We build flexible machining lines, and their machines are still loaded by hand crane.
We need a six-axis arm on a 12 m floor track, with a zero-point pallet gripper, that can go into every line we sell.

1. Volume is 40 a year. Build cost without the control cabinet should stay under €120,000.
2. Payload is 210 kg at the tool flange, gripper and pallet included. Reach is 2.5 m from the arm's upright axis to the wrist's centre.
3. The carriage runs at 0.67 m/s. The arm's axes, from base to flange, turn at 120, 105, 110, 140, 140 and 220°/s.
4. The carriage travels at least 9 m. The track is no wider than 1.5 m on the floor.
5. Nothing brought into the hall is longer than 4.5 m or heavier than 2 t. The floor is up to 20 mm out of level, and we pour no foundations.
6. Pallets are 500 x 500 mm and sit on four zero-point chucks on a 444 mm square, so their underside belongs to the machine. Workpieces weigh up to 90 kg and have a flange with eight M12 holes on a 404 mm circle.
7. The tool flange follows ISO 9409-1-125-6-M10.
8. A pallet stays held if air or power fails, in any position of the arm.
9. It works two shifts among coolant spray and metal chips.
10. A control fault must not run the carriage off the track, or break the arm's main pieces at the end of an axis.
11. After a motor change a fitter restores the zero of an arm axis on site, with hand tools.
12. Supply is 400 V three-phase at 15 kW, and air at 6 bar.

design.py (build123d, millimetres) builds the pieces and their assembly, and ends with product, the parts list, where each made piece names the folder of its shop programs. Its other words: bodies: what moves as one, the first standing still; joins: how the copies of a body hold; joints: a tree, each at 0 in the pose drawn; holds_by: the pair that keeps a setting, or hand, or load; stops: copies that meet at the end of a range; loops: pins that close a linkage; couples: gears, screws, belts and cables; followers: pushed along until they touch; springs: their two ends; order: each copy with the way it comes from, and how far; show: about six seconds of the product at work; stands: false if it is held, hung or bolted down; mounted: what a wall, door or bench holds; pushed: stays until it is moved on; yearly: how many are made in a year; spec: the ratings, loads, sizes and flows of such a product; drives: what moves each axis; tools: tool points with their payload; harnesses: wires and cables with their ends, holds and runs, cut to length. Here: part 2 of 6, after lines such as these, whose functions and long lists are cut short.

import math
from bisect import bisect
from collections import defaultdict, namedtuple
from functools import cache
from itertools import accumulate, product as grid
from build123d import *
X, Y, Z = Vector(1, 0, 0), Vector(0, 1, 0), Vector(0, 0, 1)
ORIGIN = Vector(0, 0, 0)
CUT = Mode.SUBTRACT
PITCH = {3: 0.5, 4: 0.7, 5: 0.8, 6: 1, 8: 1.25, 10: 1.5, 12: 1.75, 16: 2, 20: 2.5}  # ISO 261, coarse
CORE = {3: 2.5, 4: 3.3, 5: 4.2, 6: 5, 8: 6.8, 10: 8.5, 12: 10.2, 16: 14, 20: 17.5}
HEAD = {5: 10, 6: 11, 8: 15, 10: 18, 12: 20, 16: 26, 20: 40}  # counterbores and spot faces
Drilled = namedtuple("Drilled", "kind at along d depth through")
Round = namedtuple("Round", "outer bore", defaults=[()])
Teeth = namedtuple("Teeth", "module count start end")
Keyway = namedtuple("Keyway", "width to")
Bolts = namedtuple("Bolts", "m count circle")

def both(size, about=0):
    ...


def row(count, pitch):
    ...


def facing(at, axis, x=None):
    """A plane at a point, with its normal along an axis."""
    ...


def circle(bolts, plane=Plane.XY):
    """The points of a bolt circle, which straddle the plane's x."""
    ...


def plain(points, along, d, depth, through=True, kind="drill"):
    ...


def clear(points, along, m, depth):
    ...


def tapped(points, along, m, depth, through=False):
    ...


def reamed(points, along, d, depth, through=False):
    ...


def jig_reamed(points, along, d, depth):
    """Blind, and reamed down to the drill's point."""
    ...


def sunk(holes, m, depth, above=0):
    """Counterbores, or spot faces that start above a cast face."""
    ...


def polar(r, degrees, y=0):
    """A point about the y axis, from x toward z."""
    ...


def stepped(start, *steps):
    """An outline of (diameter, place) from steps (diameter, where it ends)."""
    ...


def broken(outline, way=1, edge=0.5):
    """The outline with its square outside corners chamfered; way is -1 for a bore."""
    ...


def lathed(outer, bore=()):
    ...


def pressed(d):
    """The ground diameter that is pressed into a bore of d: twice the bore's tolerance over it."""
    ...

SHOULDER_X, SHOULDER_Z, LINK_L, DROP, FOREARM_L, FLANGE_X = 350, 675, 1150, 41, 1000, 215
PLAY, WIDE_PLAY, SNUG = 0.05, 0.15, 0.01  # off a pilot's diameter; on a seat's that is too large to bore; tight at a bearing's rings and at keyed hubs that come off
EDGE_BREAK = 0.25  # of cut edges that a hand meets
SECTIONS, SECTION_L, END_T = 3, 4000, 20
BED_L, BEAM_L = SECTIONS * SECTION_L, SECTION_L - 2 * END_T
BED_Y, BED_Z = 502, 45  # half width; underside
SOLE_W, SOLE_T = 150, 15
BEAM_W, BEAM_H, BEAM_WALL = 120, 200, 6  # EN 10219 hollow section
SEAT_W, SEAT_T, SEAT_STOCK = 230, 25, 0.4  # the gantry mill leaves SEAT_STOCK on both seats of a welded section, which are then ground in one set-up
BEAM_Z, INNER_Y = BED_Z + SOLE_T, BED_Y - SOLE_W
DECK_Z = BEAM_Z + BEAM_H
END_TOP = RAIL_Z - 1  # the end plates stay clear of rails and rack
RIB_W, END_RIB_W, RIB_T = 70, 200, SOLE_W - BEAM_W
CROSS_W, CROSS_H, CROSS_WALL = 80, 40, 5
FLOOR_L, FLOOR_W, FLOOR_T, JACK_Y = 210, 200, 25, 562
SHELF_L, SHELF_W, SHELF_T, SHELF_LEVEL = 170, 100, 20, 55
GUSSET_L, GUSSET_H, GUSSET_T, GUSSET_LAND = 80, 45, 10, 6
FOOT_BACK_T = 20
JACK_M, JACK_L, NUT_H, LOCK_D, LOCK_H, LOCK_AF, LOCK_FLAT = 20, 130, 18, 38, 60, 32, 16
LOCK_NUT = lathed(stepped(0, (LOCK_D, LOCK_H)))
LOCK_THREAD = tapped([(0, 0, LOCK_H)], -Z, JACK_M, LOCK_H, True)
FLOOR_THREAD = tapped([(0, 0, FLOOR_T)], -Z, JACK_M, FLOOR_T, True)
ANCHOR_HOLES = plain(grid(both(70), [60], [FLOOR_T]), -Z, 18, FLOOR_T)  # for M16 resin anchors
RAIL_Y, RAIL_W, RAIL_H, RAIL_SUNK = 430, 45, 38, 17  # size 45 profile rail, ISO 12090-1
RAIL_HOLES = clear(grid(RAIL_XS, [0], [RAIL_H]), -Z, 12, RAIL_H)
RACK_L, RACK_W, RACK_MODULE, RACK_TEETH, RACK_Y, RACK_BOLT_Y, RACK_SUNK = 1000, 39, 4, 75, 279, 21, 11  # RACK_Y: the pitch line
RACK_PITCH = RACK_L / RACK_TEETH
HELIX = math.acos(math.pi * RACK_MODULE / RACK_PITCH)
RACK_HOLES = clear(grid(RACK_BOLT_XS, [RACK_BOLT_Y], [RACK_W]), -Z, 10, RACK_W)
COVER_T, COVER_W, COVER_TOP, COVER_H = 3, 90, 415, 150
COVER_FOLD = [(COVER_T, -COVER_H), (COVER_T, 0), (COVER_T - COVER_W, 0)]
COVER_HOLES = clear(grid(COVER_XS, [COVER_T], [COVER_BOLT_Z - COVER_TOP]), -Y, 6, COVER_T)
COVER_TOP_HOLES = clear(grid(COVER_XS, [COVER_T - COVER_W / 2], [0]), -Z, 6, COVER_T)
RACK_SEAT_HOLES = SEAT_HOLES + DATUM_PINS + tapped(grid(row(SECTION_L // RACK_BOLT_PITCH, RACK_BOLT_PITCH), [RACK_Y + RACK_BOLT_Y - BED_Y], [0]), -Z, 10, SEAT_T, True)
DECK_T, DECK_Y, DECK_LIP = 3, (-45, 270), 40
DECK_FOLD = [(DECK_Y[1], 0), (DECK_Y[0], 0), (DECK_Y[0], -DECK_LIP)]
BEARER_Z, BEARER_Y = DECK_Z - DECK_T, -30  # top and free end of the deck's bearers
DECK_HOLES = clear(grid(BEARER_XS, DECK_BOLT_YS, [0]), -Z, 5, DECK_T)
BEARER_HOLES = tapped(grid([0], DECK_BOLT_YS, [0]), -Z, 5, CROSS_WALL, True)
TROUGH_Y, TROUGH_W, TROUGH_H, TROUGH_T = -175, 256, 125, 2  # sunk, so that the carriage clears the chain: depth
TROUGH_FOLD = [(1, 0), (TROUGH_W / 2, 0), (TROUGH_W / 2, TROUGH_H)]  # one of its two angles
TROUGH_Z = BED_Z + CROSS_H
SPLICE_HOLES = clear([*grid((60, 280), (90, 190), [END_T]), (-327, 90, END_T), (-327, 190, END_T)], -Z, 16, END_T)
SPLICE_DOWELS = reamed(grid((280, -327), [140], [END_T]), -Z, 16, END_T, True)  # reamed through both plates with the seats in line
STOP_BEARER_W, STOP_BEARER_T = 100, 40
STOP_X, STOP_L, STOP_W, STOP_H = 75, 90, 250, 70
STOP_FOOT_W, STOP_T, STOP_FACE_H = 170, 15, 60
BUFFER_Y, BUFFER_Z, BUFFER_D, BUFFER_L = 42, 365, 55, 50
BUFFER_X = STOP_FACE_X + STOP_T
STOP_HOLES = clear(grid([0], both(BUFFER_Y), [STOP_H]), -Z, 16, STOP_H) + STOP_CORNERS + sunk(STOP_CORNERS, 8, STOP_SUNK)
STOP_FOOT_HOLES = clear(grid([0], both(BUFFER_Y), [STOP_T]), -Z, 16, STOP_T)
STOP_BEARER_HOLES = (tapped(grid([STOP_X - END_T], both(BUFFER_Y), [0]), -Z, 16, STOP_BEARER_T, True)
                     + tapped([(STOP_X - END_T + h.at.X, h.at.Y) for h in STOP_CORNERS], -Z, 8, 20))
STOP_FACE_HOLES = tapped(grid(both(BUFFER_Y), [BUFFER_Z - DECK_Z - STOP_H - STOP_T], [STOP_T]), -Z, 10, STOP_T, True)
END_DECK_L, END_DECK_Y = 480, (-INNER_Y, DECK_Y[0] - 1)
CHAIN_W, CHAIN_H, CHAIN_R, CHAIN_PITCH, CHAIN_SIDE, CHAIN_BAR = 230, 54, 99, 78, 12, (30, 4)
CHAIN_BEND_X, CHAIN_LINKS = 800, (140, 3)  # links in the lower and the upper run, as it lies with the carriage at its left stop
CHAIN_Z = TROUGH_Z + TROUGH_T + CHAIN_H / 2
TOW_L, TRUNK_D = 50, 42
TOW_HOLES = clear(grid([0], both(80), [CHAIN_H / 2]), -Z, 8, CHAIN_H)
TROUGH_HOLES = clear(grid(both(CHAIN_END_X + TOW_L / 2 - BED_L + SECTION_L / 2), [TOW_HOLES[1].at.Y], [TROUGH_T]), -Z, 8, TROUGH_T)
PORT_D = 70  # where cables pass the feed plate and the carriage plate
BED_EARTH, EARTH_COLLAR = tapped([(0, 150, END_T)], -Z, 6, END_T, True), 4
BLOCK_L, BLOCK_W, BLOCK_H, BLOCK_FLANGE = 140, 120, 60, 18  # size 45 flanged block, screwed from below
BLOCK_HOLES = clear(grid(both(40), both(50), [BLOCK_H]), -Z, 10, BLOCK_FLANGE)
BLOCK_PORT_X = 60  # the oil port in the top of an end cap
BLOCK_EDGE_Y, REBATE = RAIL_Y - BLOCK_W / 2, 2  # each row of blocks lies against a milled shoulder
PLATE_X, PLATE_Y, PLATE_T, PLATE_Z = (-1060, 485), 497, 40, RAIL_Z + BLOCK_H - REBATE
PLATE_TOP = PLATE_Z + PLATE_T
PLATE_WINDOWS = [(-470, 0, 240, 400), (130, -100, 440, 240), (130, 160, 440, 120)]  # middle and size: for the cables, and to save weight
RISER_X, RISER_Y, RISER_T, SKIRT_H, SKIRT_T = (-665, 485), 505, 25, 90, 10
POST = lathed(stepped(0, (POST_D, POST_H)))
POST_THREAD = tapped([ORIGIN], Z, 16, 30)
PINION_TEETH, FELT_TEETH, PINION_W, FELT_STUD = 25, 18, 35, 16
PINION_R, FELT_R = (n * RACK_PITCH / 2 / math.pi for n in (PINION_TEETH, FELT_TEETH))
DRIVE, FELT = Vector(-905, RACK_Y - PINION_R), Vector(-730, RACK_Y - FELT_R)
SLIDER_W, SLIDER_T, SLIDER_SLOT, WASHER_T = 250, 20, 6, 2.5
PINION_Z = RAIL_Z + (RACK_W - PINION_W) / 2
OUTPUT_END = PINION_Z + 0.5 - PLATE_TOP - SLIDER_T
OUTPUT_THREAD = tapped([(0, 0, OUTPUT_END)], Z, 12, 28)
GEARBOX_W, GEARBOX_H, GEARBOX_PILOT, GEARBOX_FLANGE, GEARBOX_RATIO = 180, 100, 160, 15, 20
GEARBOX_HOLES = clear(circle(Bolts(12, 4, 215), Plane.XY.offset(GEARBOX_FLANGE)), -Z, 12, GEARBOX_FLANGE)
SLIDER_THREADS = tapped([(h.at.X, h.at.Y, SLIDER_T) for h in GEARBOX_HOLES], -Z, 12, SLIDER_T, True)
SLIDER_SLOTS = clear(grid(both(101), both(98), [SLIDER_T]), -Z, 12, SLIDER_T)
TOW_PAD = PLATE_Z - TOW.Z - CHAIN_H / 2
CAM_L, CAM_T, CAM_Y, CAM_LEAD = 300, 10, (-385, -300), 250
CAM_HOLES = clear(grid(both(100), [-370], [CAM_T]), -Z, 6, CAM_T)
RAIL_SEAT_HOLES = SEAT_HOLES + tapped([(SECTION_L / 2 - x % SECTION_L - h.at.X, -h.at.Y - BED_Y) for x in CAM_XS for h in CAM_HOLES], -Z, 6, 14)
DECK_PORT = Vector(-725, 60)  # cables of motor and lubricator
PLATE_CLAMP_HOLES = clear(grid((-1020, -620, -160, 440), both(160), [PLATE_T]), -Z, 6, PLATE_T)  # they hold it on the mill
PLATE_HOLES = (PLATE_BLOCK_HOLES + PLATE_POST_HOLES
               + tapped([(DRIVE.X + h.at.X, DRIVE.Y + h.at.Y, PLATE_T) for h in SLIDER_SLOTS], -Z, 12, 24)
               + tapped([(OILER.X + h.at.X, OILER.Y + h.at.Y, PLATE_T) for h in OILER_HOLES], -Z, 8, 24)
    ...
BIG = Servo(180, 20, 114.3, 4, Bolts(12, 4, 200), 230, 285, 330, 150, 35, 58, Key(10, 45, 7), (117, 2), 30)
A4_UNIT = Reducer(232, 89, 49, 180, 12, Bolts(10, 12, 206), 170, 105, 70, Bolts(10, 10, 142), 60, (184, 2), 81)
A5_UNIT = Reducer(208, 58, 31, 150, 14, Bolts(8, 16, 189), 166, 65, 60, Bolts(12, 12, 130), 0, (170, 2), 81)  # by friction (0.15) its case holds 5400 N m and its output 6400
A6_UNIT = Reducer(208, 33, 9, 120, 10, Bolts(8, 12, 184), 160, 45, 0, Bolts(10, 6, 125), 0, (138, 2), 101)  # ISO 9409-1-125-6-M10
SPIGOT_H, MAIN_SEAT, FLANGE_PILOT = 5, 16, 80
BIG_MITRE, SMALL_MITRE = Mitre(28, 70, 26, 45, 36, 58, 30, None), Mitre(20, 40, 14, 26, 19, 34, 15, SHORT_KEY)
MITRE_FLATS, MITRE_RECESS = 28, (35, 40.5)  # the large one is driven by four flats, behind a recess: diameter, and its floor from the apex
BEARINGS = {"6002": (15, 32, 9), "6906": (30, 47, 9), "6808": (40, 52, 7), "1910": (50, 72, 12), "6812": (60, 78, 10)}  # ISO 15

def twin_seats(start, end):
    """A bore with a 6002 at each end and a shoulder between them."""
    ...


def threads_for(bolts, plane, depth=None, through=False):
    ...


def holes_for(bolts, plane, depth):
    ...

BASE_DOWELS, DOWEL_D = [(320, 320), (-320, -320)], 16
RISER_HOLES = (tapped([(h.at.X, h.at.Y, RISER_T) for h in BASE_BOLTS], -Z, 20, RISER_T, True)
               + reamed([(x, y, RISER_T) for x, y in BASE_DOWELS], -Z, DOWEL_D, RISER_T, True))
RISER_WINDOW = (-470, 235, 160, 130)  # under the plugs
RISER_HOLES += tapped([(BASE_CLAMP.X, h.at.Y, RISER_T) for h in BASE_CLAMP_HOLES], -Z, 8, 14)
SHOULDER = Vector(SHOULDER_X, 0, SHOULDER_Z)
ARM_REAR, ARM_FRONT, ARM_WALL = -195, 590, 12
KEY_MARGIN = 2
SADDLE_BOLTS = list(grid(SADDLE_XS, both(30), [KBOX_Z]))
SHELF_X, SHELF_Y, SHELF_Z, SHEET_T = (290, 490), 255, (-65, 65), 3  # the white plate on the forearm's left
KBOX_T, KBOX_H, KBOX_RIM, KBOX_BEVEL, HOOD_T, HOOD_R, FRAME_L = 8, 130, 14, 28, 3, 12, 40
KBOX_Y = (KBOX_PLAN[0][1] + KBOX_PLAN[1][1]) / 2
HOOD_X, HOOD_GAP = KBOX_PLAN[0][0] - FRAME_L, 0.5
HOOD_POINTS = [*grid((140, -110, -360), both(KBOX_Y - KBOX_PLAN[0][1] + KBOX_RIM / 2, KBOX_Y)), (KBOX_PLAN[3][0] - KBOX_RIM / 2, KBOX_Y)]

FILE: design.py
FRAME_THREADS = tapped(grid([FRAME_L / 2], [KBOX_Y + y for y in row(4, 135)], [0]), Z, 6, 15)
VALVE, VALVE_SIZE = Vector(-200, 170), (120, 220, 70)
VALVE_HOLES = clear(grid(both(45), both(120), [8]), -Z, 6, 8)
KBOX_THREADS = tapped([(x, y, KBOX_T) for x, y in HOOD_POINTS], -Z, 5, KBOX_T, True) + tapped([(VALVE.X + h.at.X, VALVE.Y + h.at.Y, KBOX_T) for h in VALVE_HOLES], -Z, 6, KBOX_T, True)
KBOX_TIE = Vector(-20, 190)
KBOX_THREADS += tapped([KBOX_TIE + Z * KBOX_T], -Z, 6, KBOX_T, True)
KBOX_BOLTS = clear([(x, y, KBOX_T) for x, y, _ in SADDLE_BOLTS], -Z, 10, KBOX_T)
FRAME_BOLTS = clear([h.at + X * HOOD_X for h in FRAME_THREADS], Z, 6, KBOX_T)
A4_RING_D, A4_RING_L, A4_RING_BOLTS = (226, 196), 54, Bolts(5, 2, 212)
# The feed-through's rotor slides onto the reducer's output by hand. Two set screws fix it there, through holes in the stator's underside
A4_RING_WAYS, A4_RING_SCREW_Z = [X.rotate(Axis.Z, turn) for turn in both(45, 180)], 11
A4_RING_SCREWS = [h for out in A4_RING_WAYS for h in tapped([out * (A4_RING_D[1] / 2 + 2) + Z * A4_RING_SCREW_Z], -out, 6, 16, True)]
A4_RING_ACCESS = [h for out in A4_RING_WAYS for h in clear([out * A4_RING_D[0] / 2 + Z * A4_RING_SCREW_Z], -out, 6, 16)]

# ---------------------------------------------------------------- sizes: wrist (from where its three axes meet)

WRIST_X, WRIST_FLANGE_D, WRIST_FLANGE_T = ARM_FRONT + A4_UNIT.face - FOREARM_L, 166, 20
WRIST_FLATS = 159  # the flange's flats, which the casting lies on while its head is milled
NECK_ROWS = [(WRIST_X + 12, -60, 60, -58, 58, 2.1, 0), (-220, -47, 47, -44, 44, 2.4, 0), (-140, -45, 45, -42, 42, 2.4, 0), (-60, -46, 46, -48, 48, 2.6, 0)]
HEAD_Y, HEAD_D, HEAD_ROOM, NECK_BORE, PEEP_X, PEEP_D = 55, 178, (112, 38), 38, 72, 52
HEAD_FLANGE_Y, JOINT_FACE, JOINT_SEAT = -33, facing(Y * 61, Y), 20  # the back of the A5 reducer's flange; the face toward the cheek, and the depth of its seat for bearing and seal
JOINT_SEAL, NECK_SEAL, CUP_SEAL = (50, 72, 7), (30, 42, 7), (15, 21, 3)  # they keep the grease in the head at the A5 joint, round the A5 shaft and inside it
NECK_SEAL_X = -BIG_MITRE.back - BEARINGS["6906"][2] - NECK_SEAL[2] - 0.5
A5_END_THREAD, MITRE_WASHER = tapped([Z * (MITRE_RECESS[1] + 1 - HEAD_Y)], Z, 10, 23), (34, 11, 3)  # they hold the gear on the A5 reducer's input; ISO 7094
A5_SEAT, A6_SEAT = facing(-Y * HEAD_Y, -Y), facing(X * (FLANGE_X - A6_UNIT.face), X)
NECK_SEAT = facing(X * (WRIST_X + SPIGOT_H), -X)  # of the A5 shaft's middle bearing
WRIST_BOLTS = holes_for(A4_UNIT.out, facing(X * (WRIST_X + WRIST_FLANGE_T), X), WRIST_FLANGE_T)
HEAD_PLUGS = [h for out in (Z, -Z) for h in tapped([out * 90 - Y * 10], -out, 10, 35, True)]  # grease in and out
LINE_POST, LINE_POST_L = tapped([(-150, 40, 0)], -Y, 6, 12), 80  # holds the gripper's lines off the neck
WRIST_HOLES = WRIST_BOLTS + threads_for(A5_UNIT.case, A5_SEAT, 15) + LINE_POST + sunk(LINE_POST, 8, 0, 4)
CHEEK_TEETH = Teeth(1.5, 42, 4, 22)
CROSS_X = 2 * CHEEK_TEETH.module * CHEEK_TEETH.count
CHEEK_R, CHEEK_Y, CHEEK_BEVEL, CHEEK_FLOOR, CHEEK_POCKET = (88, 43), (64, 134), 12, 100, 70
SWING_CONE = [(84, 92), (200, 133), (208, A6_SEAT.origin.X)]
SWING_ROOM, CHEEK_ROOM_D = [(70, 100), (152, 131), (152, 144), (108, 152), (112, A6_SEAT.origin.X)], 116
SIDE_Y, SIDE_T, SIDE_R = -HEAD_Y - A5_UNIT.face, 24, 98
# eight M12 at 55 kN hold 2600 N m of A5's torque by friction (0.15) and two dowels 1800 more; the joint gapes from 4400 N m
NOSE_X, NOSE_SIZE, NOSE_R, NOSE_Y = 138, (62, 132), 14, -56
SIDE_SEAT = facing(Y * SIDE_Y, -Y)
SIDE_BOLTS_OUT = holes_for(A5_UNIT.out, Plane.XY.offset(SIDE_T), SIDE_T)
NOSE_BOLTS = clear([(NOSE_X + x, z, SIDE_T) for x, z in (*grid([-16], row(5, 26)), *grid([17], row(3, 52)))], -Z, 12, SIDE_T)
SIDE_SUNK, SIDE_EDGE, SIDE_DOWELS = 13, 2.5, list(grid([NOSE_X], both(39)))
DISC_D, DISC_BOLTS = 190, Bolts(5, 4, 170)
SIDE_HOLES = SIDE_BOLTS_OUT + NOSE_BOLTS + sunk(SIDE_BOLTS_OUT + NOSE_BOLTS, 12, SIDE_SUNK) + reamed(SIDE_DOWELS, Z, 12.02, 15) + threads_for(DISC_BOLTS, Plane.XY.offset(SIDE_T))
DISC_HOLES = holes_for(DISC_BOLTS, Plane.XY.offset(SHEET_T), SHEET_T)
LID_T, LID_POINTS, LID_TIE = 6, [(-70, 0), *grid([-20], both(68)), *grid([45], both(60)), *grid([100], both(45))], (85, 0)
LID_HOLES = clear([(x, y, LID_T) for x, y in LID_POINTS], -Z, 5, LID_T)
LID_THREAD = tapped([(*LID_TIE, LID_T)], -Z, 6, LID_T, True)
LID_PLUGS = tapped(grid([0], both(44), [LID_T]), -Z, 10, LID_T, True)  # grease in and out
CONE_PLUGS = [h for out in (Z, -Z) for h in tapped([X * 139 + out * 102], -out, 10, 27, True)]
SLEEVE_D, SLEEVE_Y = 50, (SMALL_MITRE.back, CHEEK_FLOOR + 4)
SLEEVE_FLANGE_D, SLEEVE_BOLTS = CHEEK_POCKET - 1, Bolts(4, 3, 60)  # the screws hold it in the warm cheek against its mitre gear's thrust
SLEEVE_JOURNAL = SLEEVE_D + 2 * SNUG  # m6, for the roller bearing's inner ring
SLEEVE = lathed(stepped(SLEEVE_Y[0], (SLEEVE_JOURNAL, CHEEK_Y[0]), (pressed(SLEEVE_D), CHEEK_FLOOR), (SLEEVE_FLANGE_D, SLEEVE_Y[1])), twin_seats(*SLEEVE_Y))
SLEEVE_HOLES = holes_for(SLEEVE_BOLTS, Plane.XY.offset(SLEEVE_Y[1]), SLEEVE_Y[1] - CHEEK_FLOOR)
SLEEVE_PLANES = {x: facing(X * x, Y, inward) for x, inward in ((0, X), (CROSS_X, -X))}  # turned so that no screw lies under the idler
SLEEVE_THREADS = [h for plane in SLEEVE_PLANES.values() for h in threads_for(SLEEVE_BOLTS, plane.offset(CHEEK_FLOOR))]
CHEEK_GEAR_D = CHEEK_TEETH.module * (CHEEK_TEETH.count + 2)
CHEEK_GEAR = lathed(stepped(0, (22, CHEEK_TEETH.start), (CHEEK_GEAR_D, CHEEK_TEETH.end)), stepped(0, (15, CHEEK_TEETH.end)))
IDLER_W = 20
IDLER_TEETH = CHEEK_TEETH._replace(start=CHEEK_TEETH.end - IDLER_W)
IDLER = lathed(stepped(IDLER_TEETH.start, (CHEEK_GEAR_D, IDLER_TEETH.end)), twin_seats(IDLER_TEETH.start, IDLER_TEETH.end))
IDLER_GROOVE = SLEEVE_Y[1] - CHEEK_FLOOR + CHEEK_TEETH.end
IDLER_PIN = lathed(stepped(-20, (pressed(15), 0), (20, IDLER_GROOVE - IDLER_W), (15 + SNUG, IDLER_GROOVE + 4)))
SWING_HOLES = (threads_for(A6_UNIT.case, A6_SEAT) + tapped([(h.at.X, SIDE_Y, h.at.Y) for h in NOSE_BOLTS], Y, 12, 28)
               + reamed([(x, SIDE_Y, z) for x, z in SIDE_DOWELS], Y, 12, 17) + tapped([(x, CHEEK_Y[1], z) for x, z in LID_POINTS], -Y, 5, 12)
               + reamed([(CROSS_X / 2, CHEEK_FLOOR, 0)], -Y, 15, 22))

# ---------------------------------------------------------------- sizes: mastering

# Each axis has a hardened bush in both of its links. A two-pin gauge enters a pair only at A2 = -90, A3 = 90 and the others at 0
GAUGE_D, GAUGE_L, A1_GAUGE = 10, 10, (X + Y).normalized()
GAUGE_POINTS = {"Base frame": [(A1_GAUGE * 301 + Z * 197, A1_GAUGE)],
                "Column": [(A1_GAUGE * 272 + Z * 344, A1_GAUGE), (SHOULDER + polar(173, -45, -172), polar(1, -45))],
                "Link arm": [(polar(158, 225, -255), polar(1, 225)), (X * LINK_L + polar(157, 45, -200), polar(1, 45))],
                "Arm": [(polar(171, 135, -113), polar(1, 135)), (Vector(572, 0, 80), Z)],
                "Wrist housing": [(Vector(-220, 0, 49), Z), (Vector(0, 25, 90), Z)],
                "Swing frame": [(Vector(0, 85, 90), Z), (Vector(156, 0, -104), -Z)],
                "Coupling body": [(Vector(0, -72, 45), -Y)]}
GAUGE_SEATS = {piece: [h for at, out in points for h in jig_reamed([at], -out, GAUGE_D, GAUGE_L + 3)] for piece, points in GAUGE_POINTS.items()}

# ---------------------------------------------------------------- sizes: gripper and pallet (z out of the flange, y up

A6_RING_D, A6_RING_L = (184, 146), 24
GRIP_W, GRIP_H, GRIP_CORNER, GRIP_PLATE_T = 460, 140, 35, 16
BODY_W, BODY_T, CYLINDER_COVER_T = 230, 76, 8  # BODY_T takes in the cover
# Rollers bear 1900 MPa and flanks 1400. Open, the springs give 5.9 kN, and the air 8.3. The slots are open, so that the piston comes out at the back.
CYLINDER_D, CYLINDER_XS, PISTON_Z, STROKE, RESERVE = 104, both(35), (14, 27), 10, 6  # an oval bore; RESERVE: the piston's travel after the jaws touch
SLIDE_D, SLIDE_X, SLIDE_Z, SLIDE_TRAVEL, DRIVE_PIN_X, DRIVE_PIN_D, DRIVE_PIN_L = 25, (15, 106), 52, 5, 50, 8, 22
LOCK_STROKE, LOCK_TRAVEL, ROLLER_D, SLOT_PLAY = 3.5, 0.5, 12, 0.6  # the flat part of the slots, at the piston and at the slide
JAW_Z, JAW_X, JAW_R, WEDGE = 50.5, 22, 3.2, math.tan(math.radians(30))  # the flank's height at the tip, and its root
WAIST_D, WAIST_X = 16, (89, 99)  # the sensors read its edges
TONGUE_X, TONGUE_T, TONGUE_R, TONGUE_TOP, TONGUE_POCKET = (39, 76), 12, 4, SLIDE_Z + RESERVE + 2.5, 16
TONGUE_ROOM_Z = TONGUE_TOP + STROKE + 1.5
SLIT_X, SLIT_W = (33, 78), TONGUE_T + 0.4
SLIDE_SEAL, SLIDE_GROOVE, SLIDE_SEAL_XS = (22, 1.5), (22.6, 2), (25, 82)  # an O-ring each side of the slit shuts the springs' room off from the stud's bore and the sensors
PADS, PAD_D, PAD_T, PAD_PROUD = list(grid(both(55), both(55))), 20, 8, 1
SLIDE_HOLE = reamed([(0, SLIDE_D / 2 + 1, DRIVE_PIN_X)], -Y, DRIVE_PIN_D, SLIDE_D + 2, True)
CHANNEL_W, CHANNEL_FLOOR = 36, 3  # leads the air line and the sensors' cables to the top, away from table and shelf
STUD_D, STUD_ROOM_Z = 40, 41
CENTRE_RING_D, CENTRE_RING_T = 64, 8
CENTRE_RING = Round(broken(stepped(0, (pressed(CENTRE_RING_D), CENTRE_RING_T))), [(STUD_D + PLAY, 0), (STUD_D + 2 + PLAY, CENTRE_RING_T)])
STUD_L, STUD_SEAT = 35, 21  # from the seat face; a short taper, a groove with a slanted flank, and a head
STUD_FLANK = [(d, BODY_T + PAD_PROUD - JAW_Z + (d / 2 - SLIDE_X[0]) * WEDGE) for d in (27, 39)]
STUD = Round([(24, -5), (25, -4.5), (25, 0), (STUD_D + 2, 0), (STUD_D + 2, 1), (STUD_D, 9), (STUD_FLANK[0][0], 14), *STUD_FLANK, (STUD_FLANK[1][0], STUD_L - 3), (33, STUD_L)], stepped(-5, (CORE[12], STUD_SEAT), (HEAD[10], STUD_L)))
STUD_THREAD, STUD_HOLE = tapped([(0, 0, -5)], Z, 12, STUD_SEAT + 5, True), clear([(0, 0, -5)], Z, 10, STUD_SEAT + 5)  # for a screw from behind, or through it
SLIDE = Round([(SLIDE_D - 4, SLIDE_X[0]), (SLIDE_D - PLAY, SLIDE_X[0] + 2), (SLIDE_D - PLAY, SLIDE_X[1] - 1), (SLIDE_D - 2, SLIDE_X[1])])
CORD, CORD_GROOVE, PISTON_GAP = 2, (3, 1.6), 0.1  # of the piston's and the cover's O-rings; the groove's width and depth squeeze them by a fifth
PISTON_SEAL_Z, CYLINDER_TOP = PISTON_Z[0] + 3.5, PISTON_Z[1] + STROKE
AIR_ROOM, AIR_ROOM_DEEP, COVER_SEAL = 8.5, 1.5, 12  # the cover's recess and O-ring lie so far outside the bore
SPRING_D, SPRING_WIRE, SPRING_Z, SPRING_L, SPRING_FREE, SPRING_COILS = 28, 4, 17, 49, 64.5, 6.5  # 450 to 740 N and 530 to 875 MPa, which shot-peened wire bears without end
SPRINGS, SPRING_POCKET_D = [*grid(both(19), both(32)), *grid(both(50), both(30))], SPRING_D + 1
SPRING_SEATS = plain([(x, y, PISTON_Z[1]) for x, y in SPRINGS], -Z, SPRING_POCKET_D, PISTON_Z[1] - SPRING_Z, False, "flat")
FLANGE_DOWEL, TOOL_SUNK = (0, -A6_UNIT.out.circle / 2), 10.5
TOOL_BOLT_POINTS = [(p.Y, p.X) for p in circle(A6_UNIT.out)]
TOOL_BOLTS = clear([(x, y, GRIP_PLATE_T) for x, y in TOOL_BOLT_POINTS], -Z, 10, GRIP_PLATE_T)
BODY_BOLTS, BODY_SUNK = clear(grid(both(81), both(57), [BODY_T]), -Z, 10, BODY_T - CYLINDER_COVER_T), 11
END_BOLTS = clear(grid([135], both(45), [BODY_T]), -Z, 10, BODY_T)
BUSH_X, BUSH_D, BUSH_L = 200, 24, 20
BODY_DOWELS, END_DOWELS = list(grid(both(104), [-30])), [(END_BOLTS[0].at.X, 0), (BUSH_X, 0)]
# The cover's own four screws catch 8 before the springs bear, and keep the coupling shut when it comes off the plate.
CYLINDER_BOLTS, CYLINDER_SUNK = clear(grid(both(103), both(55)), Z, 6, CYLINDER_COVER_T), 3.5
CYLINDER_COVER_HOLES = (CYLINDER_BOLTS + sunk(CYLINDER_BOLTS, 6, CYLINDER_SUNK) + clear([(h.at.X, h.at.Y) for h in BODY_BOLTS], Z, 10, CYLINDER_COVER_T)
                        + clear(BODY_DOWELS, Z, 8, CYLINDER_COVER_T))
PAD = lathed(stepped(0, (pressed(PAD_D), PAD_T)))
BUSH = lathed(stepped(0, (pressed(BUSH_D), BUSH_L)), stepped(0, (DOWEL_D + PLAY, BUSH_L)))
# While the coupling is open, its air also blows through a nozzle in each pad and one into the stud's bore, which clean pads and taper: 190 litres a minute, which cost 0.75 bar.
NOZZLE_D, STUD_JET, JET_SUNK = 0.8, Vector(0, 58, 45), 3
PAD_HOLES = plain([ORIGIN], Z, 4, PAD_T - 4, False) + plain([Z * PAD_T], -Z, NOZZLE_D, 4)
AIR_PORT, JET_PLUG = tapped([(PADS[-1][0], GRIP_H / 2, 20)], -Y, 5, 8), tapped([(0, GRIP_H / 2 - JET_SUNK, STUD_JET.Z)], -Y, 6, 8)
JET_SEAT, JET_WAY = tapped([(0, STUD_JET.Y, CYLINDER_COVER_T)], Z, 5, 7), plain([JET_PLUG[0].at], -Y, CORE[6], JET_PLUG[0].at.Y - STUD_D / 2)
BREATHER = tapped([(SPRINGS[-1][0], GRIP_H / 2, SLIDE_Z)], -Y, 10, 10)  # of the springs' room
PAD_WAYS = plain([(x, y, BODY_T + PAD_PROUD - PAD_T) for x, y in PADS], -Z, 4, 30) + plain([(x, y, CYLINDER_COVER_T) for x, y in PADS], Z, 5, 31, False)
AIR_WAYS = (PAD_WAYS + plain([AIR_PORT[0].at], -Y, CORE[5], GRIP_H / 2 - PADS[-1][1], False) + plain([JET_SEAT[0].at], Z, CORE[5], STUD_JET.Z - CYLINDER_COVER_T, False)
            + JET_WAY + plain([BREATHER[0].at], -Y, CORE[10], 28))
SENSOR_D, SENSOR_L = 8, (GRIP_H - SLIDE_D) / 2 - 1  # its face stands 1 off the slide
# one sensor sees the left slide only within LOCK_TRAVEL of open, the other sees the right slide only once it is on the flat part of its slot
SENSOR_SEATS = reamed(grid((WAIST_X[0] + SLIDE_TRAVEL - LOCK_TRAVEL, -WAIST_X[1] - LOCK_TRAVEL), [GRIP_H / 2], [SLIDE_Z]), -Y, SENSOR_D, SENSOR_L + 3, True)
SENSOR_SCREWS = tapped([(h.at.X, 30, BODY_T) for h in SENSOR_SEATS], -Z, 6, BODY_T - SLIDE_Z - 2, True)
SEAT_SENSOR, SEAT_SENSOR_L = Vector(-36, GRIP_H / 2, BODY_T), 32  # looks at the pallet's upper edge, where a pallet that isn't seated gapes
SEAT_SENSOR_HOLES = plain(grid([0], [SENSOR_D], (-12, -24)), -Y, 3.2, SENSOR_D)
BODY_HOLES = (BODY_BOLTS + sunk(BODY_BOLTS, 10, BODY_SUNK) + AIR_PORT + JET_PLUG + sunk(JET_PLUG, 6, 0, JET_SUNK) + JET_SEAT + BREATHER + AIR_WAYS + SENSOR_SEATS + SENSOR_SCREWS
              + reamed([(x, y, CYLINDER_COVER_T) for x, y in BODY_DOWELS], Z, 8.02, 12) + tapped([h.at + Z * h.depth for h in CYLINDER_BOLTS], Z, 6, 23)
              + tapped([SEAT_SENSOR + Z * h.at.Z for h in SEAT_SENSOR_HOLES], -Y, 3, 6) + GAUGE_SEATS["Coupling body"]
              + plain([(x, y, CYLINDER_TOP) for x, y in SPRINGS], Z, SPRING_POCKET_D, SPRING_Z + SPRING_L - CYLINDER_TOP, False, "flat")
              + [h for way in (X, -X) for h in reamed([Z * SLIDE_Z - way * BODY_W / 2], way, SLIDE_D, BODY_W / 2 - 15)])
END_HOLES = (END_BOLTS + sunk(END_BOLTS, 10, BODY_SUNK) + reamed([(BUSH_X, 0, BODY_T)], -Z, BUSH_D, BUSH_L) + reamed(END_DOWELS, Z, 8.02, 20))
BOTH_END_DOWELS = [(side * x, y) for side in (1, -1) for x, y in END_DOWELS]
GRIP_DOWELS = reamed([(x, y, GRIP_PLATE_T) for x, y in BODY_DOWELS + BOTH_END_DOWELS], -Z, 8, 10)
GRIP_PLATE_HOLES = (GRIP_DOWELS + TOOL_BOLTS + sunk(TOOL_BOLTS, 10, TOOL_SUNK) + reamed([(*FLANGE_DOWEL, GRIP_PLATE_T)], -Z, 10, GRIP_PLATE_T, True)
                    + tapped([(h.at.X, h.at.Y, GRIP_PLATE_T) for h in BODY_BOLTS] + [(s * h.at.X, h.at.Y, GRIP_PLATE_T) for s in (1, -1) for h in END_BOLTS], -Z, 10, GRIP_PLATE_T, True))
PALLET_W, PALLET_Z = 500, (-60, 80)
PALLET_ROOM, PALLET_POCKET, PALLET_POCKET_XS = (400, 80), (120, 70, 40), both(105)
PULL_STUDS = list(grid(both(222), both(222), [PALLET_Z[0]]))
FIXTURE_D, FIXTURE_BORE, FIXTURE_T = 490, 300, 20
WORK_BOLTS, WORK_FLANGE = Bolts(12, 8, 404), 20
WORK = Round([(440, 0), (440, WORK_FLANGE), (376, WORK_FLANGE), (360, 40), (360, 300), (346, 312), (325, 312), (325, 362), (310, 370), (295, 370), (295, 392), (280, 400)],
             [(320, 0), (320, 285), (195, 320), (195, 400)])
STUD_SEATS = clear([(-PALLET_W / 2, 0, 0)], X, 12, (PALLET_W - PALLET_ROOM[0]) / 2) + tapped(PULL_STUDS, Z, 10, 28)
PALLET_HOLES = (STUD_SEATS + [h._replace(kind="flat", d=25, depth=6) for h in STUD_SEATS] + reamed(grid([-PALLET_W / 2], both(BUSH_X), [0]), X, DOWEL_D, 24)
                + threads_for(WORK_BOLTS, Plane.XY.offset(PALLET_Z[1]), 24))


# ---------------------------------------------------------------- sculpted bodies

def section(x, y0, y1, z0, z1, n, mid, slope, side):
    """The outline across X at x: y0 to y1 wide at height mid, z0 to z1 high. n: 2 an ellipse, 3 full, 6 nearly square; (above, below) if they differ. Both halves lean in from mid by slope, the draft."""
    y, half, edges = (y0 + y1) / 2, (y1 - y0) / 2, []
    for high, power in zip((z1 - mid, z0 - mid), n if isinstance(n, tuple) else (n, n)):
        if abs(high) < 1e-6:
            edges.append(Edge.make_line((x, y1, mid), (x, y0, mid)))
            continue
        lean = min(slope * abs(high), 0.6 * half)
        turns = [k * math.pi / 400 for k in range(401)]
        rise = [abs(math.sin(t)) ** (2 / power) if 0 < k < 400 else 0 for k, t in enumerate(turns)]
        fine = [Vector(x, y + (half - lean * r) * math.copysign(abs(math.cos(t)) ** (2 / power), math.cos(t)), mid + high * r) for t, r in zip(turns, rise)]
        run = [0, *accumulate((b - a).length for a, b in zip(fine, fine[1:]))]
        spots = [(bisect(run, s := run[-1] * k / 12) - 1, s) for k in range(1, 12)]
        points = [fine[0], *(fine[i] + (fine[i + 1] - fine[i]) * ((s - run[i]) / (run[i + 1] - run[i])) for i, s in spots), fine[-1]]
        ways = [Vector(0, -lean, way * high).normalized() * (run[-1] / 12) for way in (1, -1)]
        edges.append(Edge.make_spline(points, ways, parameters=list(range(13)), scale=False))
    return Wire([edges[side < 0], Edge.make_line((x, y0, mid), (x, y1, mid))] if side else edges)


def rounded(s, depth, how):
    """Rows that close the end s over depth: a "dome", a barrel about "y" or "z" (which narrows at its tip, for draft), or "flat" with an edge of that radius."""
    x, y0, y1, z0, z1, n, mid = s
    y, out = (y0 + y1) / 2, []
    for f in (0.12, 0.2, 0.3, 0.4, 0.5, 0.6, 0.7, 0.8, 0.87, 0.93, 0.97, 0.99, 1):
        fy, fz = {"dome": (f, f), "y": (1, f), "z": (f, 1 - (1 - f) ** 4 * 1.3), "flat": (1, 1)}[how]
        edge = abs(depth) * (1 - f) * (how == "flat")
        out.append((x + depth * (1 - math.sqrt(1 - f * f)), y + (y0 - y) * fy + edge, y + (y1 - y) * fy - edge, mid + (z0 - mid) * fz + edge, mid + (z1 - mid) * fz - edge, n, mid))
    return out


def even(rows):
    """Rows at even steps, on curves that pass through the given ones and never overshoot them: a loft through uneven sections bulges."""
    flat = [(*r[:5], *(r[5] if isinstance(r[5], tuple) else (r[5], r[5])), r[6]) for r in rows]
    steps = [math.hypot(b[0] - a[0], max(abs(v - u) for u, v in zip(a[1:5], b[1:5]))) for a, b in zip(flat, flat[1:])]
    rates = [[(v - u) / h for u, v in zip(a, b)] for a, b, h in zip(flat, flat[1:], steps)]
    slopes = [rates[0], *([2 * p * q / (p + q) if p * q > 0 else 0 for p, q in zip(a, b)] for a, b in zip(rates, rates[1:])), rates[-1]]
    out, count = [], min(max(round(sum(steps) / 15), 20), 40)
    for i in range(count):
        s, k = i * sum(steps) / (count - 1), 0
        while k < len(steps) - 1 and s > steps[k]:
            s, k = s - steps[k], k + 1
        t, h = s / steps[k], steps[k]
        r = [(1 + 2 * t) * (1 - t) ** 2 * a + t * (1 - t) ** 2 * h * p + t * t * (3 - 2 * t) * b + t * t * (t - 1) * h * q for a, b, p, q in zip(flat[k], flat[k + 1], slopes[k], slopes[k + 1])]
        out.append((*r[:5], (r[5], r[6]), r[7]))
    return out


def laid(rows, wall, start, end, past):
    rows = [(*r[:5], r[5] if len(r) > 5 else 2.5, r[6] if len(r) > 6 else (r[3] + r[4]) / 2) for r in rows]
    if wall:
        slope = lambda k, i: (rows[min(k + 1, len(rows) - 1)][i] - rows[max(k - 1, 0)][i]) / (rows[min(k + 1, len(rows) - 1)][0] - rows[max(k - 1, 0)][0])
        rows = [(r[0], *(r[i] + wall * math.hypot(1, slope(k, i)) * (1 if i % 2 else -1) for i in range(1, 5)), *r[5:]) for k, r in enumerate(rows)]
    for way, how in ((1, start), (-1, end)):
        first, rest = (rows[0], rows[1:]) if way > 0 else (rows[-1], rows[-2::-1])
        first = (first[0] + way * (wall if how else -past * bool(wall)), *first[1:])
        rows = ((rounded(first, way * max(how[0] - wall, 1), how[1]) if how else [first]) + rest)[::way]
    return even(rows)

def body(rows, wall=0.0, start=None, end=None, side=0, past=1.0, draft=1.5, at=Plane.XY):
    """A smooth solid along X through rows (x, y0, y1, z0, z1, n, mid); n and mid may be left off; mid = z0 (a flat bottom) is for solid bodies with square or dome ends only.
    start, end: (depth, "dome", "y", "z" or "flat") closes that end inside the first or last x, round or with an edge radius, and the next row lies further in than depth; None cuts it square and leaves it open.
    With wall: the room inside, which runs past an open end. side: 1 or -1 gives only what lies above or below mid; a room then reaches 1 past it, so that a half shell is the one less the other. at: where X, Y and Z lie."""
    rows = [(*r[:6], r[6] - side * bool(wall)) for r in laid(rows, wall, start, end, past)]
    near = [(rows[max(k - 1, 0)], rows[min(k + 1, len(rows) - 1)]) for k in range(len(rows))]
    steep = [min(math.hypot(1, max(abs(b[1] - a[1]), abs(b[2] - a[2])) / (b[0] - a[0])), 4) for a, b in near]
    return Solid.make_loft([at * section(*r, math.tan(math.radians(draft)) * s, side) for r, s in zip(rows, steep)])


# ---------------------------------------------------------------- features that many pieces share

def block(x, y, z, mode=Mode.ADD):
    """A box between the given spans."""
    with Locations([tuple(sum(span) / 2 for span in (x, y, z))]):
        Box(*(abs(span[1] - span[0]) for span in (x, y, z)), mode=mode)


def polygon(points, radius=0):
    area = sum(a[0] * b[1] - b[0] * a[1] for a, b in zip(points, [*points[1:], points[0]]))
    with BuildSketch() as sketch:
        Polygon(*(points if area > 0 else points[::-1]), align=None)
        if radius:
            fillet(sketch.vertices(), radius)
    return sketch.sketch


def oblong(x, y, length, width, radius=0):
    return polygon([(x + a * length / 2, y + b * width / 2) for a, b in ((1, 1), (-1, 1), (-1, -1), (1, -1))], radius)


def oval(length, width):
    with BuildSketch() as sketch:
        Ellipse(length / 2, width / 2)
    return sketch.sketch


def discs(*circles):
    """Circles (x, y, diameter), run together."""
    with BuildSketch() as sketch:
        for x, y, d in circles:
            with Locations((x, y)):
                Circle(d / 2)
    return sketch.sketch


def strip(points, width):
    """A band with round ends along the points."""
    with BuildSketch() as sketch:
        for a, b in zip(points, points[1:]):
            with Locations(((a[0] + b[0]) / 2, (a[1] + b[1]) / 2)):
                SlotCenterToCenter(math.dist(a, b), width, rotation=math.degrees(math.atan2(b[1] - a[1], b[0] - a[0])))
    return sketch.sketch


def pear(radii, apart, inset=0):
    """Two circles on x and their tangents."""
    big, small = (r - inset for r in radii)
    s = (big - small) / apart
    c = math.sqrt(1 - s * s)
    with BuildSketch() as sketch:
        with BuildLine():
            back = ThreePointArc((big * s, big * c), (-big, 0), (big * s, -big * c))
            nose = ThreePointArc((apart + small * s, -small * c), (apart + small, 0), (apart + small * s, small * c))
            Line(back @ 1, nose @ 0)
            Line(nose @ 1, back @ 0)
        make_face()
    return sketch.sketch


def quartered(points):
    """An outline from its first quarter."""
    half = [*points, *((-x, y) for x, y in points[::-1])]
    return [*half, *((-x, -y) for x, y in half)]


def prism(sketch, start, end, plane=Plane.XY, mode=Mode.ADD):
    extrude(plane.offset(start) * sketch, end - start, dir=plane.z_dir, mode=mode)


def turned(outer, bore=(), plane=Plane.XY, mode=Mode.ADD):
    """A revolve about the plane's normal, from outlines of (diameter, place)."""
    inner = list(bore) or [(0, outer[0][1])]
    if inner[-1][1] < outer[-1][1]:
        inner += [(0, inner[-1][1]), (0, outer[-1][1])]
    points = list(dict.fromkeys((d / 2, z) for d, z in [*outer, *inner[::-1]]))
    revolve(plane.location * (Plane.XZ * polygon(points)), Axis(plane.origin, plane.z_dir), mode=mode)


def rod(d, start, end, plane=Plane.XY, mode=Mode.ADD):
    prism(discs((0, 0, d)), start, end, plane, mode)


def bore(d, start, end, plane=Plane.XY):
    rod(d, start, end, plane, CUT)


def seat(d, depth, plane, lead=0.8):
    """A pilot bore or bearing seat under the plane, with its lead-in."""
    turned([(d, -depth), (d, -lead), (d + 2 * lead, 0)], plane=plane, mode=CUT)


def tube(d, inside, start, end, plane=Plane.XY, mode=Mode.ADD):
    turned(stepped(start, (d, end)), stepped(start, (inside, end)), plane, mode)


def drill_depth(hole):
    """How deep the drill's full diameter goes in a blind hole."""
    return hole.depth + {"tap": 3 * PITCH.get(hole.d, 0), "ream": 1.5}.get(hole.kind, 0)


def drill_size(hole):
    return {"tap": CORE.get(hole.d), **dict.fromkeys(("ream", "jig"), round(hole.d) - 0.25)}.get(hole.kind, hole.d)


@cache
def hole_room(kind, d, depth, through):
    hole = Drilled(kind, None, None, d, depth, through)
    outline = stepped(0, (d, depth))
    if not through and kind != "flat":
        size, deep = drill_size(hole), drill_depth(hole)
        outline += [(size, depth), (size, deep), (0, deep + size / 2 * math.tan(math.radians(31 if kind == "jig" else 20)))]
    with BuildPart() as room:
        turned(outline)
    return room.part.solid()


def drill(holes):
    add([hole_room(h.kind, h.d, h.depth, h.through).moved(Plane(h.at, z_dir=h.along).location) for h in holes], mode=CUT)


def involute(module, count, backlash, helix=0):
    """A gear's outline at a pressure angle of 20 degrees, with a tooth on x."""
    pitch = module * count / 2 / math.cos(helix)
    base = pitch * math.cos(math.atan(math.tan(math.radians(20)) / math.cos(helix)))
    root, tip = pitch - 1.25 * module, pitch + module
    roll = lambda r: math.sqrt(max((r / base) ** 2 - 1, 0)) - math.acos(min(base / r, 1))
    half = lambda r: math.pi / 2 / count - backlash / 2 / pitch + roll(pitch) - roll(r)
    foot = max(base, root + 0.3 * module)
    flank = [(root, half(foot) + 0.22 * module / root), (foot, half(foot)), (pitch, half(pitch)), (tip, half(tip))]
    spot = lambda k, side, i: Vector(flank[i][0], 0).rotate(Axis.Z, math.degrees(2 * math.pi * k / count + side * flank[i][1]))
    edges = []
    for k in range(count):
        up, down = [spot(k, -1, i) for i in range(4)], [spot(k, 1, i) for i in (3, 2, 1, 0)]
        edges += [Edge.make_line(*up[:2]), Edge.make_three_point_arc(*up[1:]), Edge.make_line(up[3], down[0]),
                  Edge.make_three_point_arc(*down[:3]), Edge.make_line(*down[2:]), Edge.make_line(down[3], spot(k + 1, -1, 0))]
    return Face(Wire(edges))


def backlash(teeth):
    return 0.04 * teeth.module


def cut_teeth(teeth):
    with BuildSketch() as gaps:
        Circle(teeth.module * (teeth.count / 2 + 2))
        add(involute(teeth.module, teeth.count, backlash(teeth)), mode=CUT)
    prism(gaps.sketch, teeth.start, teeth.end, mode=CUT)


def cut_keyway(way, start, end):
    block((0, way.to), both(way.width / 2), (start, end), CUT)


def key_outline(key, middle=0):
    return strip([(z, 0) for z in both((key.length - key.width) / 2, middle)], key.width)


def key_places(shaft):
    return shaft.key.length / 2 + KEY_MARGIN, shaft.end - shaft.start - shaft.key.length / 2 - KEY_MARGIN


def cut_key_seat(d, key, middle):
    prism(key_outline(key, middle), d / 2 - key.sunk, d, facing(ORIGIN, X), CUT)


def cut_flats(start, end):
    """The four flats that drive a large mitre gear."""
    with BuildSketch() as beside:
        Circle(BIG_MITRE.bore)
        Rectangle(MITRE_FLATS, MITRE_FLATS, mode=CUT)
    prism(beside.sketch, start, end, mode=CUT)


def cut_seal_groove(seal):
    """A face groove at z = 0 that squeezes an O-ring (bore, cord) by a fifth."""
    inside, cord = seal
    tube(inside + 2.4 * cord, inside - 0.4 * cord, 0, 0.8 * cord, mode=CUT)


def folded(points, t):
    """The section of a sheet whose outside runs through the points, turning left by right angles, with an inner radius of t."""
    ways = [(Vector(b) - Vector(a)).normalized() for a, b in zip(points, points[1:])]
    lefts = [Vector(-w.Y, w.X) * t for w in ways]
    inside = [tuple(Vector(p) + a + b)[:2] for p, a, b in zip(points, [ORIGIN, *lefts], [*lefts, ORIGIN])]
    with BuildSketch() as sketch:
        add(polygon([*points, *inside[::-1]]))
        for corners, radius in ((inside, t), (points, 2 * t)):
            fillet([v for v in sketch.vertices() if any(math.dist((v.X, v.Y), c) < 0.01 for c in corners[1:-1])], radius)
    return sketch.sketch


def break_rim(sheet, points, plane=Plane.YZ):
    """Breaks the cut edges of a sheet that is folded through the points of the plane: round both ends, and along both free sides."""
    ends, middle = sheet.faces().filter_by(plane), plane.offset(plane.to_local_coords(sheet.part.center()).Z)
    sides = [min(sheet.faces(), key=lambda face: (face.center() - middle.from_local_coords(point)).length) for point in (points[0], points[-1])]
    chamfer(list(dict.fromkeys(edge for face in [*ends, *sides] for edge in face.edges())), EDGE_BREAK)


def break_edges(plate):
    """Breaks the cut edges on both faces of a plate that lies level."""
    levels = plate.edges().group_by(Axis.Z)
    chamfer(levels[0] + levels[-1], EDGE_BREAK)


def hollow_section(width, height, wall):
    with BuildSketch() as sketch:
        RectangleRounded(width, height, 2 * wall)
        RectangleRounded(width - 2 * wall, height - 2 * wall, wall, mode=CUT)
    return sketch.sketch


# ---------------------------------------------------------------- pieces: bed

def make_side_beam():
    with BuildPart() as beam:
        prism(hollow_section(BEAM_W, BEAM_H, BEAM_WALL), *both(BEAM_L / 2), Plane.YZ)
    return beam.part


def make_sole():
    with BuildPart() as sole:
        Box(BEAM_L, SOLE_W, SOLE_T)
    return sole.part


def make_rail_seat(width=SOLE_W, holes=RAIL_SEAT_HOLES):
    with BuildPart() as flat:
        block(both(BEAM_L / 2), (-width, 0), (-SEAT_T, 0))
        drill(holes)
    return flat.part


def make_rack_seat():
    return make_rail_seat(SEAT_W, RACK_SEAT_HOLES)


def make_rib(width=RIB_W):
    with BuildPart() as rib:
        Box(width, RIB_T, BEAM_H)
    return rib.part


def make_end_rib():
    return make_rib(END_RIB_W)


def make_cross_member():
    with BuildPart() as member:
        prism(hollow_section(CROSS_W, CROSS_H, CROSS_WALL), *both(INNER_Y), Plane.XZ)
    return member.part


def make_deck_bearer():
    with BuildPart() as bearer:
        prism(hollow_section(CROSS_W, CROSS_H, CROSS_WALL), BEARER_Y, INNER_Y, facing(-Z * CROSS_H / 2, Y))
        drill(BEARER_HOLES)
    return bearer.part


def make_end_bearer():
    with BuildPart() as bearer:
        prism(hollow_section(CROSS_W, CROSS_H, CROSS_WALL), *END_DECK_Y, facing(-Z * CROSS_H / 2, Y))
    return bearer.part


def bed_end(notch=()):
    """The outline of a plate across the bed."""
    step = BED_Y - SEAT_W
    near = notch or [(-INNER_Y, DECK_Z), (-INNER_Y, END_TOP)]
    return polygon([(-BED_Y, BED_Z), (BED_Y, BED_Z), (BED_Y, END_TOP), (step, END_TOP), (step, DECK_Z), *near, (-BED_Y, END_TOP)])


def make_end_plate():
    with BuildPart() as plate:
        prism(bed_end(), 0, END_T)
        break_edges(plate)
    return plate.part


def make_feed_plate():
    with BuildPart() as plate:
        prism(bed_end(), 0, END_T)
        prism(discs((TROUGH_Y, CHAIN_Z, PORT_D)), 0, END_T, mode=CUT)
        break_edges(plate)
        drill(BED_EARTH)
    return plate.part


def make_splice_plate():
    near, far = both(TROUGH_W / 2 - 6, TROUGH_Y)
    with BuildPart() as plate:
        prism(bed_end([(far, DECK_Z), (far, TROUGH_Z), (near, TROUGH_Z), (near, END_TOP)]), 0, END_T)
        break_edges(plate)
        drill(SPLICE_HOLES + SPLICE_DOWELS)
    return plate.part


def make_foot_shelf():
    with BuildPart() as shelf:
        prism(oblong(0, SHELF_W / 2, SHELF_L, SHELF_W), 0, SHELF_T)
        prism(discs((0, JACK_Y - BED_Y, JACK_M + 4)), 0, SHELF_T, mode=CUT)
    return shelf.part


def make_foot_back():
    with BuildPart() as back:
        block(both(SHELF_L / 2 - GUSSET_T), (0, FOOT_BACK_T), (0, GUSSET_H))
    return back.part


def make_gusset():
    with BuildPart() as gusset:
        prism(polygon([(0, 0), (GUSSET_L, 0), (GUSSET_L, GUSSET_LAND), (GUSSET_LAND, GUSSET_H), (0, GUSSET_H)]), 0, GUSSET_T)
    return gusset.part


def make_floor_plate():
    with BuildPart() as plate:
        prism(oblong(0, 0, FLOOR_L, FLOOR_W, 8), 0, FLOOR_T)
        drill(FLOOR_THREAD + ANCHOR_HOLES)
    return plate.part


def make_lock_nut():
    with BuildPart() as nut:
        turned(*LOCK_NUT)
        for side in (1, -1):
            block(both(LOCK_D), (side * LOCK_AF / 2, side * LOCK_D), (LOCK_H - LOCK_FLAT, LOCK_H), CUT)
        drill(LOCK_THREAD)
    return nut.part


def make_deck(start=-BEAM_L / 2):
    with BuildPart() as deck:
        prism(folded(DECK_FOLD, DECK_T), start, BEAM_L / 2, Plane.YZ)
        break_rim(deck, DECK_FOLD)
        drill(DECK_HOLES)
    return deck.part


def make_left_deck():
    return make_deck(STOP_BEARER_W - BEAM_L / 2)


def make_right_deck():
    with BuildPart() as deck:
        mirror(make_left_deck(), Plane.YZ)
    return deck.part


def make_end_deck():
    with BuildPart() as deck:
        block((0, END_DECK_L), END_DECK_Y, (0, DECK_T))
        break_edges(deck)
    return deck.part


def make_chain_trough():
    with BuildPart() as trough:
        prism(folded(TROUGH_FOLD, TROUGH_T), *both(BEAM_L / 2), Plane.YZ)
        break_rim(trough, TROUGH_FOLD)
        drill(TROUGH_HOLES)
    return trough.part


def make_rail_cover():
    with BuildPart() as cover:
        prism(folded(COVER_FOLD, COVER_T), *both(SECTION_L / 2 - 1), Plane.YZ)
        break_rim(cover, COVER_FOLD)
        drill(COVER_HOLES + COVER_TOP_HOLES)
    return cover.part


def make_stop_bearer():
    with BuildPart() as bearer:
        block((0, STOP_BEARER_W), both(INNER_Y), (-STOP_BEARER_T, 0))
        drill(STOP_BEARER_HOLES)
    return bearer.part


def make_stop_block():
    with BuildPart() as stop:
        block(both(STOP_L / 2), both(STOP_W / 2), (0, STOP_H))
        drill(STOP_HOLES)
    return stop.part


def make_stop_foot():
    with BuildPart() as foot:
        block((-STOP_L / 2, BUFFER_X - STOP_X), both(STOP_FOOT_W / 2), (0, STOP_T))
        drill(STOP_FOOT_HOLES)
    return foot.part


def make_stop_face():
    with BuildPart() as face:
        block(both(STOP_FOOT_W / 2), (0, STOP_FACE_H), (0, STOP_T))
        drill(STOP_FACE_HOLES)
    return face.part


def make_buffer():
    with BuildPart() as buffer:
        turned([(10, -STOP_T + 1), (10, 0), (BUFFER_D, 0), (BUFFER_D, BUFFER_L - 5), (BUFFER_D - 10, BUFFER_L)])
    return buffer.part


def make_limit_cam():
    with BuildPart() as cam:
        prism(oblong(0, sum(CAM_Y) / 2, CAM_L, CAM_Y[1] - CAM_Y[0], 5), 0, CAM_T)
        drill(CAM_HOLES)
    return cam.part


def rail_section(play=0):
    half = RAIL_W / 2 + play
    side = [(half, 0), (half, 10), (half - 6, 16), (half - 6, 22), (half, 28), (half, RAIL_H - 4 + play), (half - 4, RAIL_H + play)]
    return polygon([*side, *((-y, z) for y, z in side[::-1])])


@cache
def make_guide_rail():
    with BuildPart() as rail:
        prism(rail_section(), *both(SECTION_L / 2), Plane.YZ)
        drill(RAIL_HOLES + sunk(RAIL_HOLES, 12, RAIL_SUNK))
    return rail.part


def half_of(shape, side):
    """A rail or a rack, parted in the middle."""
    with BuildPart() as half:
        add(shape)
        block((0, side * SECTION_L), both(RAIL_W), both(RAIL_W), Mode.INTERSECT)
    return half.part


def make_guide_block():
    with BuildPart() as runner:
        block(both(BLOCK_L / 2), both(41), (9.5, BLOCK_H - 2))  # with end caps and wipers
        block(both(50), both(BLOCK_W / 2), (BLOCK_H - BLOCK_FLANGE, BLOCK_H))
        tube(14, 4, -2, 0, facing((BLOCK_PORT_X, 0, BLOCK_H), Z))  # the oil port's seal
        prism(rail_section(0.03), *both(BLOCK_L), Plane.YZ, CUT)
        drill(BLOCK_HOLES)
    return runner.part


@cache
def make_rack():
    slope, tip, root = math.tan(math.radians(20)) / math.cos(HELIX), -RACK_MODULE - 1, 1.25 * RACK_MODULE
    skew = RACK_W * math.tan(HELIX)
    gap = polygon([(side * (RACK_PITCH / 4 - y * slope) - skew / 2, y) for side, y in ((-1, tip), (1, tip), (1, root), (-1, root))])
    with BuildPart() as rack:
        block(both(RACK_L / 2), (-RACK_MODULE, RACK_W - RACK_MODULE), (0, RACK_W))
        with BuildSketch():
            with GridLocations(RACK_PITCH, 1, RACK_TEETH + 2, 1):
                add(gap)
        extrude(amount=math.hypot(RACK_W, skew), dir=Vector(skew, 0, RACK_W).normalized(), mode=CUT)
        drill(RACK_HOLES + sunk(RACK_HOLES, 10, RACK_SUNK))
    return rack.part


def helical_wheel(count, radius, hole):
    twist = math.degrees(PINION_W * math.tan(HELIX) / radius)
    outline = involute(RACK_MODULE, count, 0.5, HELIX)
    with BuildPart() as wheel:
        loft([Pos(0, 0, k * PINION_W) * Rot(0, 0, -k * twist) * outline for k in (-0.5, 0, 0.5)])
        bore(hole, *both(PINION_W))
    return wheel.part


def make_track_pinion():
    with BuildPart() as pinion:
        add(helical_wheel(PINION_TEETH, PINION_R, 55))
        cut_keyway(Keyway(16, 31.8), *both(PINION_W))
    return pinion.part


def make_felt_wheel():
    return helical_wheel(FELT_TEETH, FELT_R, 12.1)


def make_felt_axle():
    low = PINION_Z - PLATE_Z - 0.2
    with BuildPart() as axle:
        turned(stepped(low - 3, (24, low), (12, low + PINION_W + 0.4), (24, 0), (10, FELT_STUD)))
    return axle.part


def make_energy_chain():
    """Side bands with two cross bars to a link; the bend's middle is the origin. The lidded links of the lower run are drawn as one."""
    lower, upper = (n * CHAIN_PITCH for n in CHAIN_LINKS)
    turns, bars = round(math.pi * CHAIN_R / CHAIN_PITCH), both((CHAIN_H - CHAIN_BAR[1]) / 2 - 1.5)
    links = [Pos((k + 0.5) * CHAIN_PITCH, y) for y in both(CHAIN_R) for k in range(CHAIN_LINKS[1])]
    links += [Rot(0, 0, (k + 0.5) * 180 / turns) * Pos(0, CHAIN_R) for k in range(turns)]
    with BuildPart() as chain:
        with BuildSketch(*(Plane.XZ.offset(y) for y in (-CHAIN_W / 2, CHAIN_W / 2 - CHAIN_SIDE))):
            Circle(CHAIN_R + CHAIN_H / 2)
            Circle(CHAIN_R - CHAIN_H / 2, mode=CUT)
            Rectangle(lower, lower, align=(Align.MIN, Align.CENTER), mode=CUT)
            add([oblong(lower / 2, -CHAIN_R, lower, CHAIN_H), oblong(upper / 2, CHAIN_R, upper, CHAIN_H)])
        extrude(amount=CHAIN_SIDE)
        with BuildSketch(Plane.XZ):
            with Locations([link * Pos(0, y) for link in links for y in bars]):
                Rectangle(*CHAIN_BAR)
            add([oblong((lower + upper) / 2, y - CHAIN_R, lower - upper, CHAIN_BAR[1]) for y in bars])
        extrude(amount=CHAIN_W / 2 - CHAIN_SIDE, both=True)
    return chain.part


def make_chain_bracket():
    with BuildPart() as bracket:
        Box(TOW_L, CHAIN_W, CHAIN_H)
        bore(TRUNK_D, *both(TOW_L), Plane.YZ)
        drill(TOW_HOLES)
    return bracket.part


# ---------------------------------------------------------------- pieces: carriage

def make_carriage_plate():
    with BuildPart() as plate:
        with BuildSketch():
            add(oblong(sum(PLATE_X) / 2, 0, PLATE_X[1] - PLATE_X[0], 2 * PLATE_Y, 10))
            add([oblong(*window, 40) for window in PLATE_WINDOWS], mode=CUT)
            add(discs((DRIVE.X, DRIVE.Y, GEARBOX_PILOT), (DECK_PORT.X, DECK_PORT.Y, PORT_D)), mode=CUT)
        extrude(amount=PLATE_T)
        break_edges(plate)
        for side in (1, -1):
            block(PLATE_X, (side * BLOCK_EDGE_Y, side * PLATE_Y), (0, REBATE), CUT)
        drill(PLATE_HOLES + PLATE_CLAMP_HOLES)
    return plate.part


def make_tow_pad():
    with BuildPart() as pad:
        prism(oblong(0, 0, TOW_L, CHAIN_W, 4), 0, TOW_PAD)
        drill(TOW_HOLES)
    return pad.part


def make_riser_top():
    with BuildPart() as top:
        block(RISER_X, both(RISER_Y), (0, RISER_T))
        prism(oblong(*RISER_WINDOW, 25), 0, RISER_T, mode=CUT)
        break_edges(top)
        drill(RISER_HOLES)
    return top.part


def make_riser_side(length=RISER_X[1] - RISER_X[0]):
    with BuildPart() as skirt:
        Box(length, SKIRT_T, SKIRT_H)
    return skirt.part


def make_riser_end():
    return make_riser_side(2 * (RISER_Y - SKIRT_T))


def make_riser_post():
    with BuildPart() as post:
        turned(*POST)
        drill(POST_THREAD)
    return post.part


def slider_slots():
    return [strip([(h.at.X, y) for y in both(SLIDER_SLOT / 2, h.at.Y)], h.d + 1) for h in SLIDER_SLOTS]


def make_gearbox_plate():
    with BuildPart() as plate:
        prism(oblong(0, 0, SLIDER_W, SLIDER_W, 8), 0, SLIDER_T)
        seat(GEARBOX_PILOT, SLIDER_T, Plane.XY.offset(SLIDER_T))
        for slot in slider_slots():
            prism(slot, 0, SLIDER_T, mode=CUT)
        drill(SLIDER_THREADS)
    return plate.part


def make_gearbox_case():
    with BuildPart() as case:
        turned(stepped(-70, (130, -SLIDER_T), (GEARBOX_PILOT - PLAY, 0), (170, GEARBOX_H)))
        for span in ((0, GEARBOX_FLANGE), (GEARBOX_H - 22, GEARBOX_H)):
            prism(oblong(0, 0, GEARBOX_W, GEARBOX_W, 14), *span)
        turned(stepped(-70, (60, -50), (100, 20), (20, 30), (70, 40), (56, GEARBOX_H)), mode=CUT)
        seat(BIG.pilot, BIG.spigot + 1, Plane.XY.offset(GEARBOX_H))
        drill(GEARBOX_HOLES + threads_for(BIG.bolts, Plane.XY.offset(GEARBOX_H), 22, True))
    return case.part


def make_gearbox_output():
    low = PINION_Z - PLATE_TOP - SLIDER_T
    with BuildPart() as output:
        turned(stepped(OUTPUT_END, (55, low + PINION_W), (60 - PLAY, -49.9), (100 - PLAY, 19.9)))
        bore(20, 0, 20)
        block((20, 31.5), both(8), (low + 2, low + PINION_W - 2))
        drill(OUTPUT_THREAD)
    return output.part
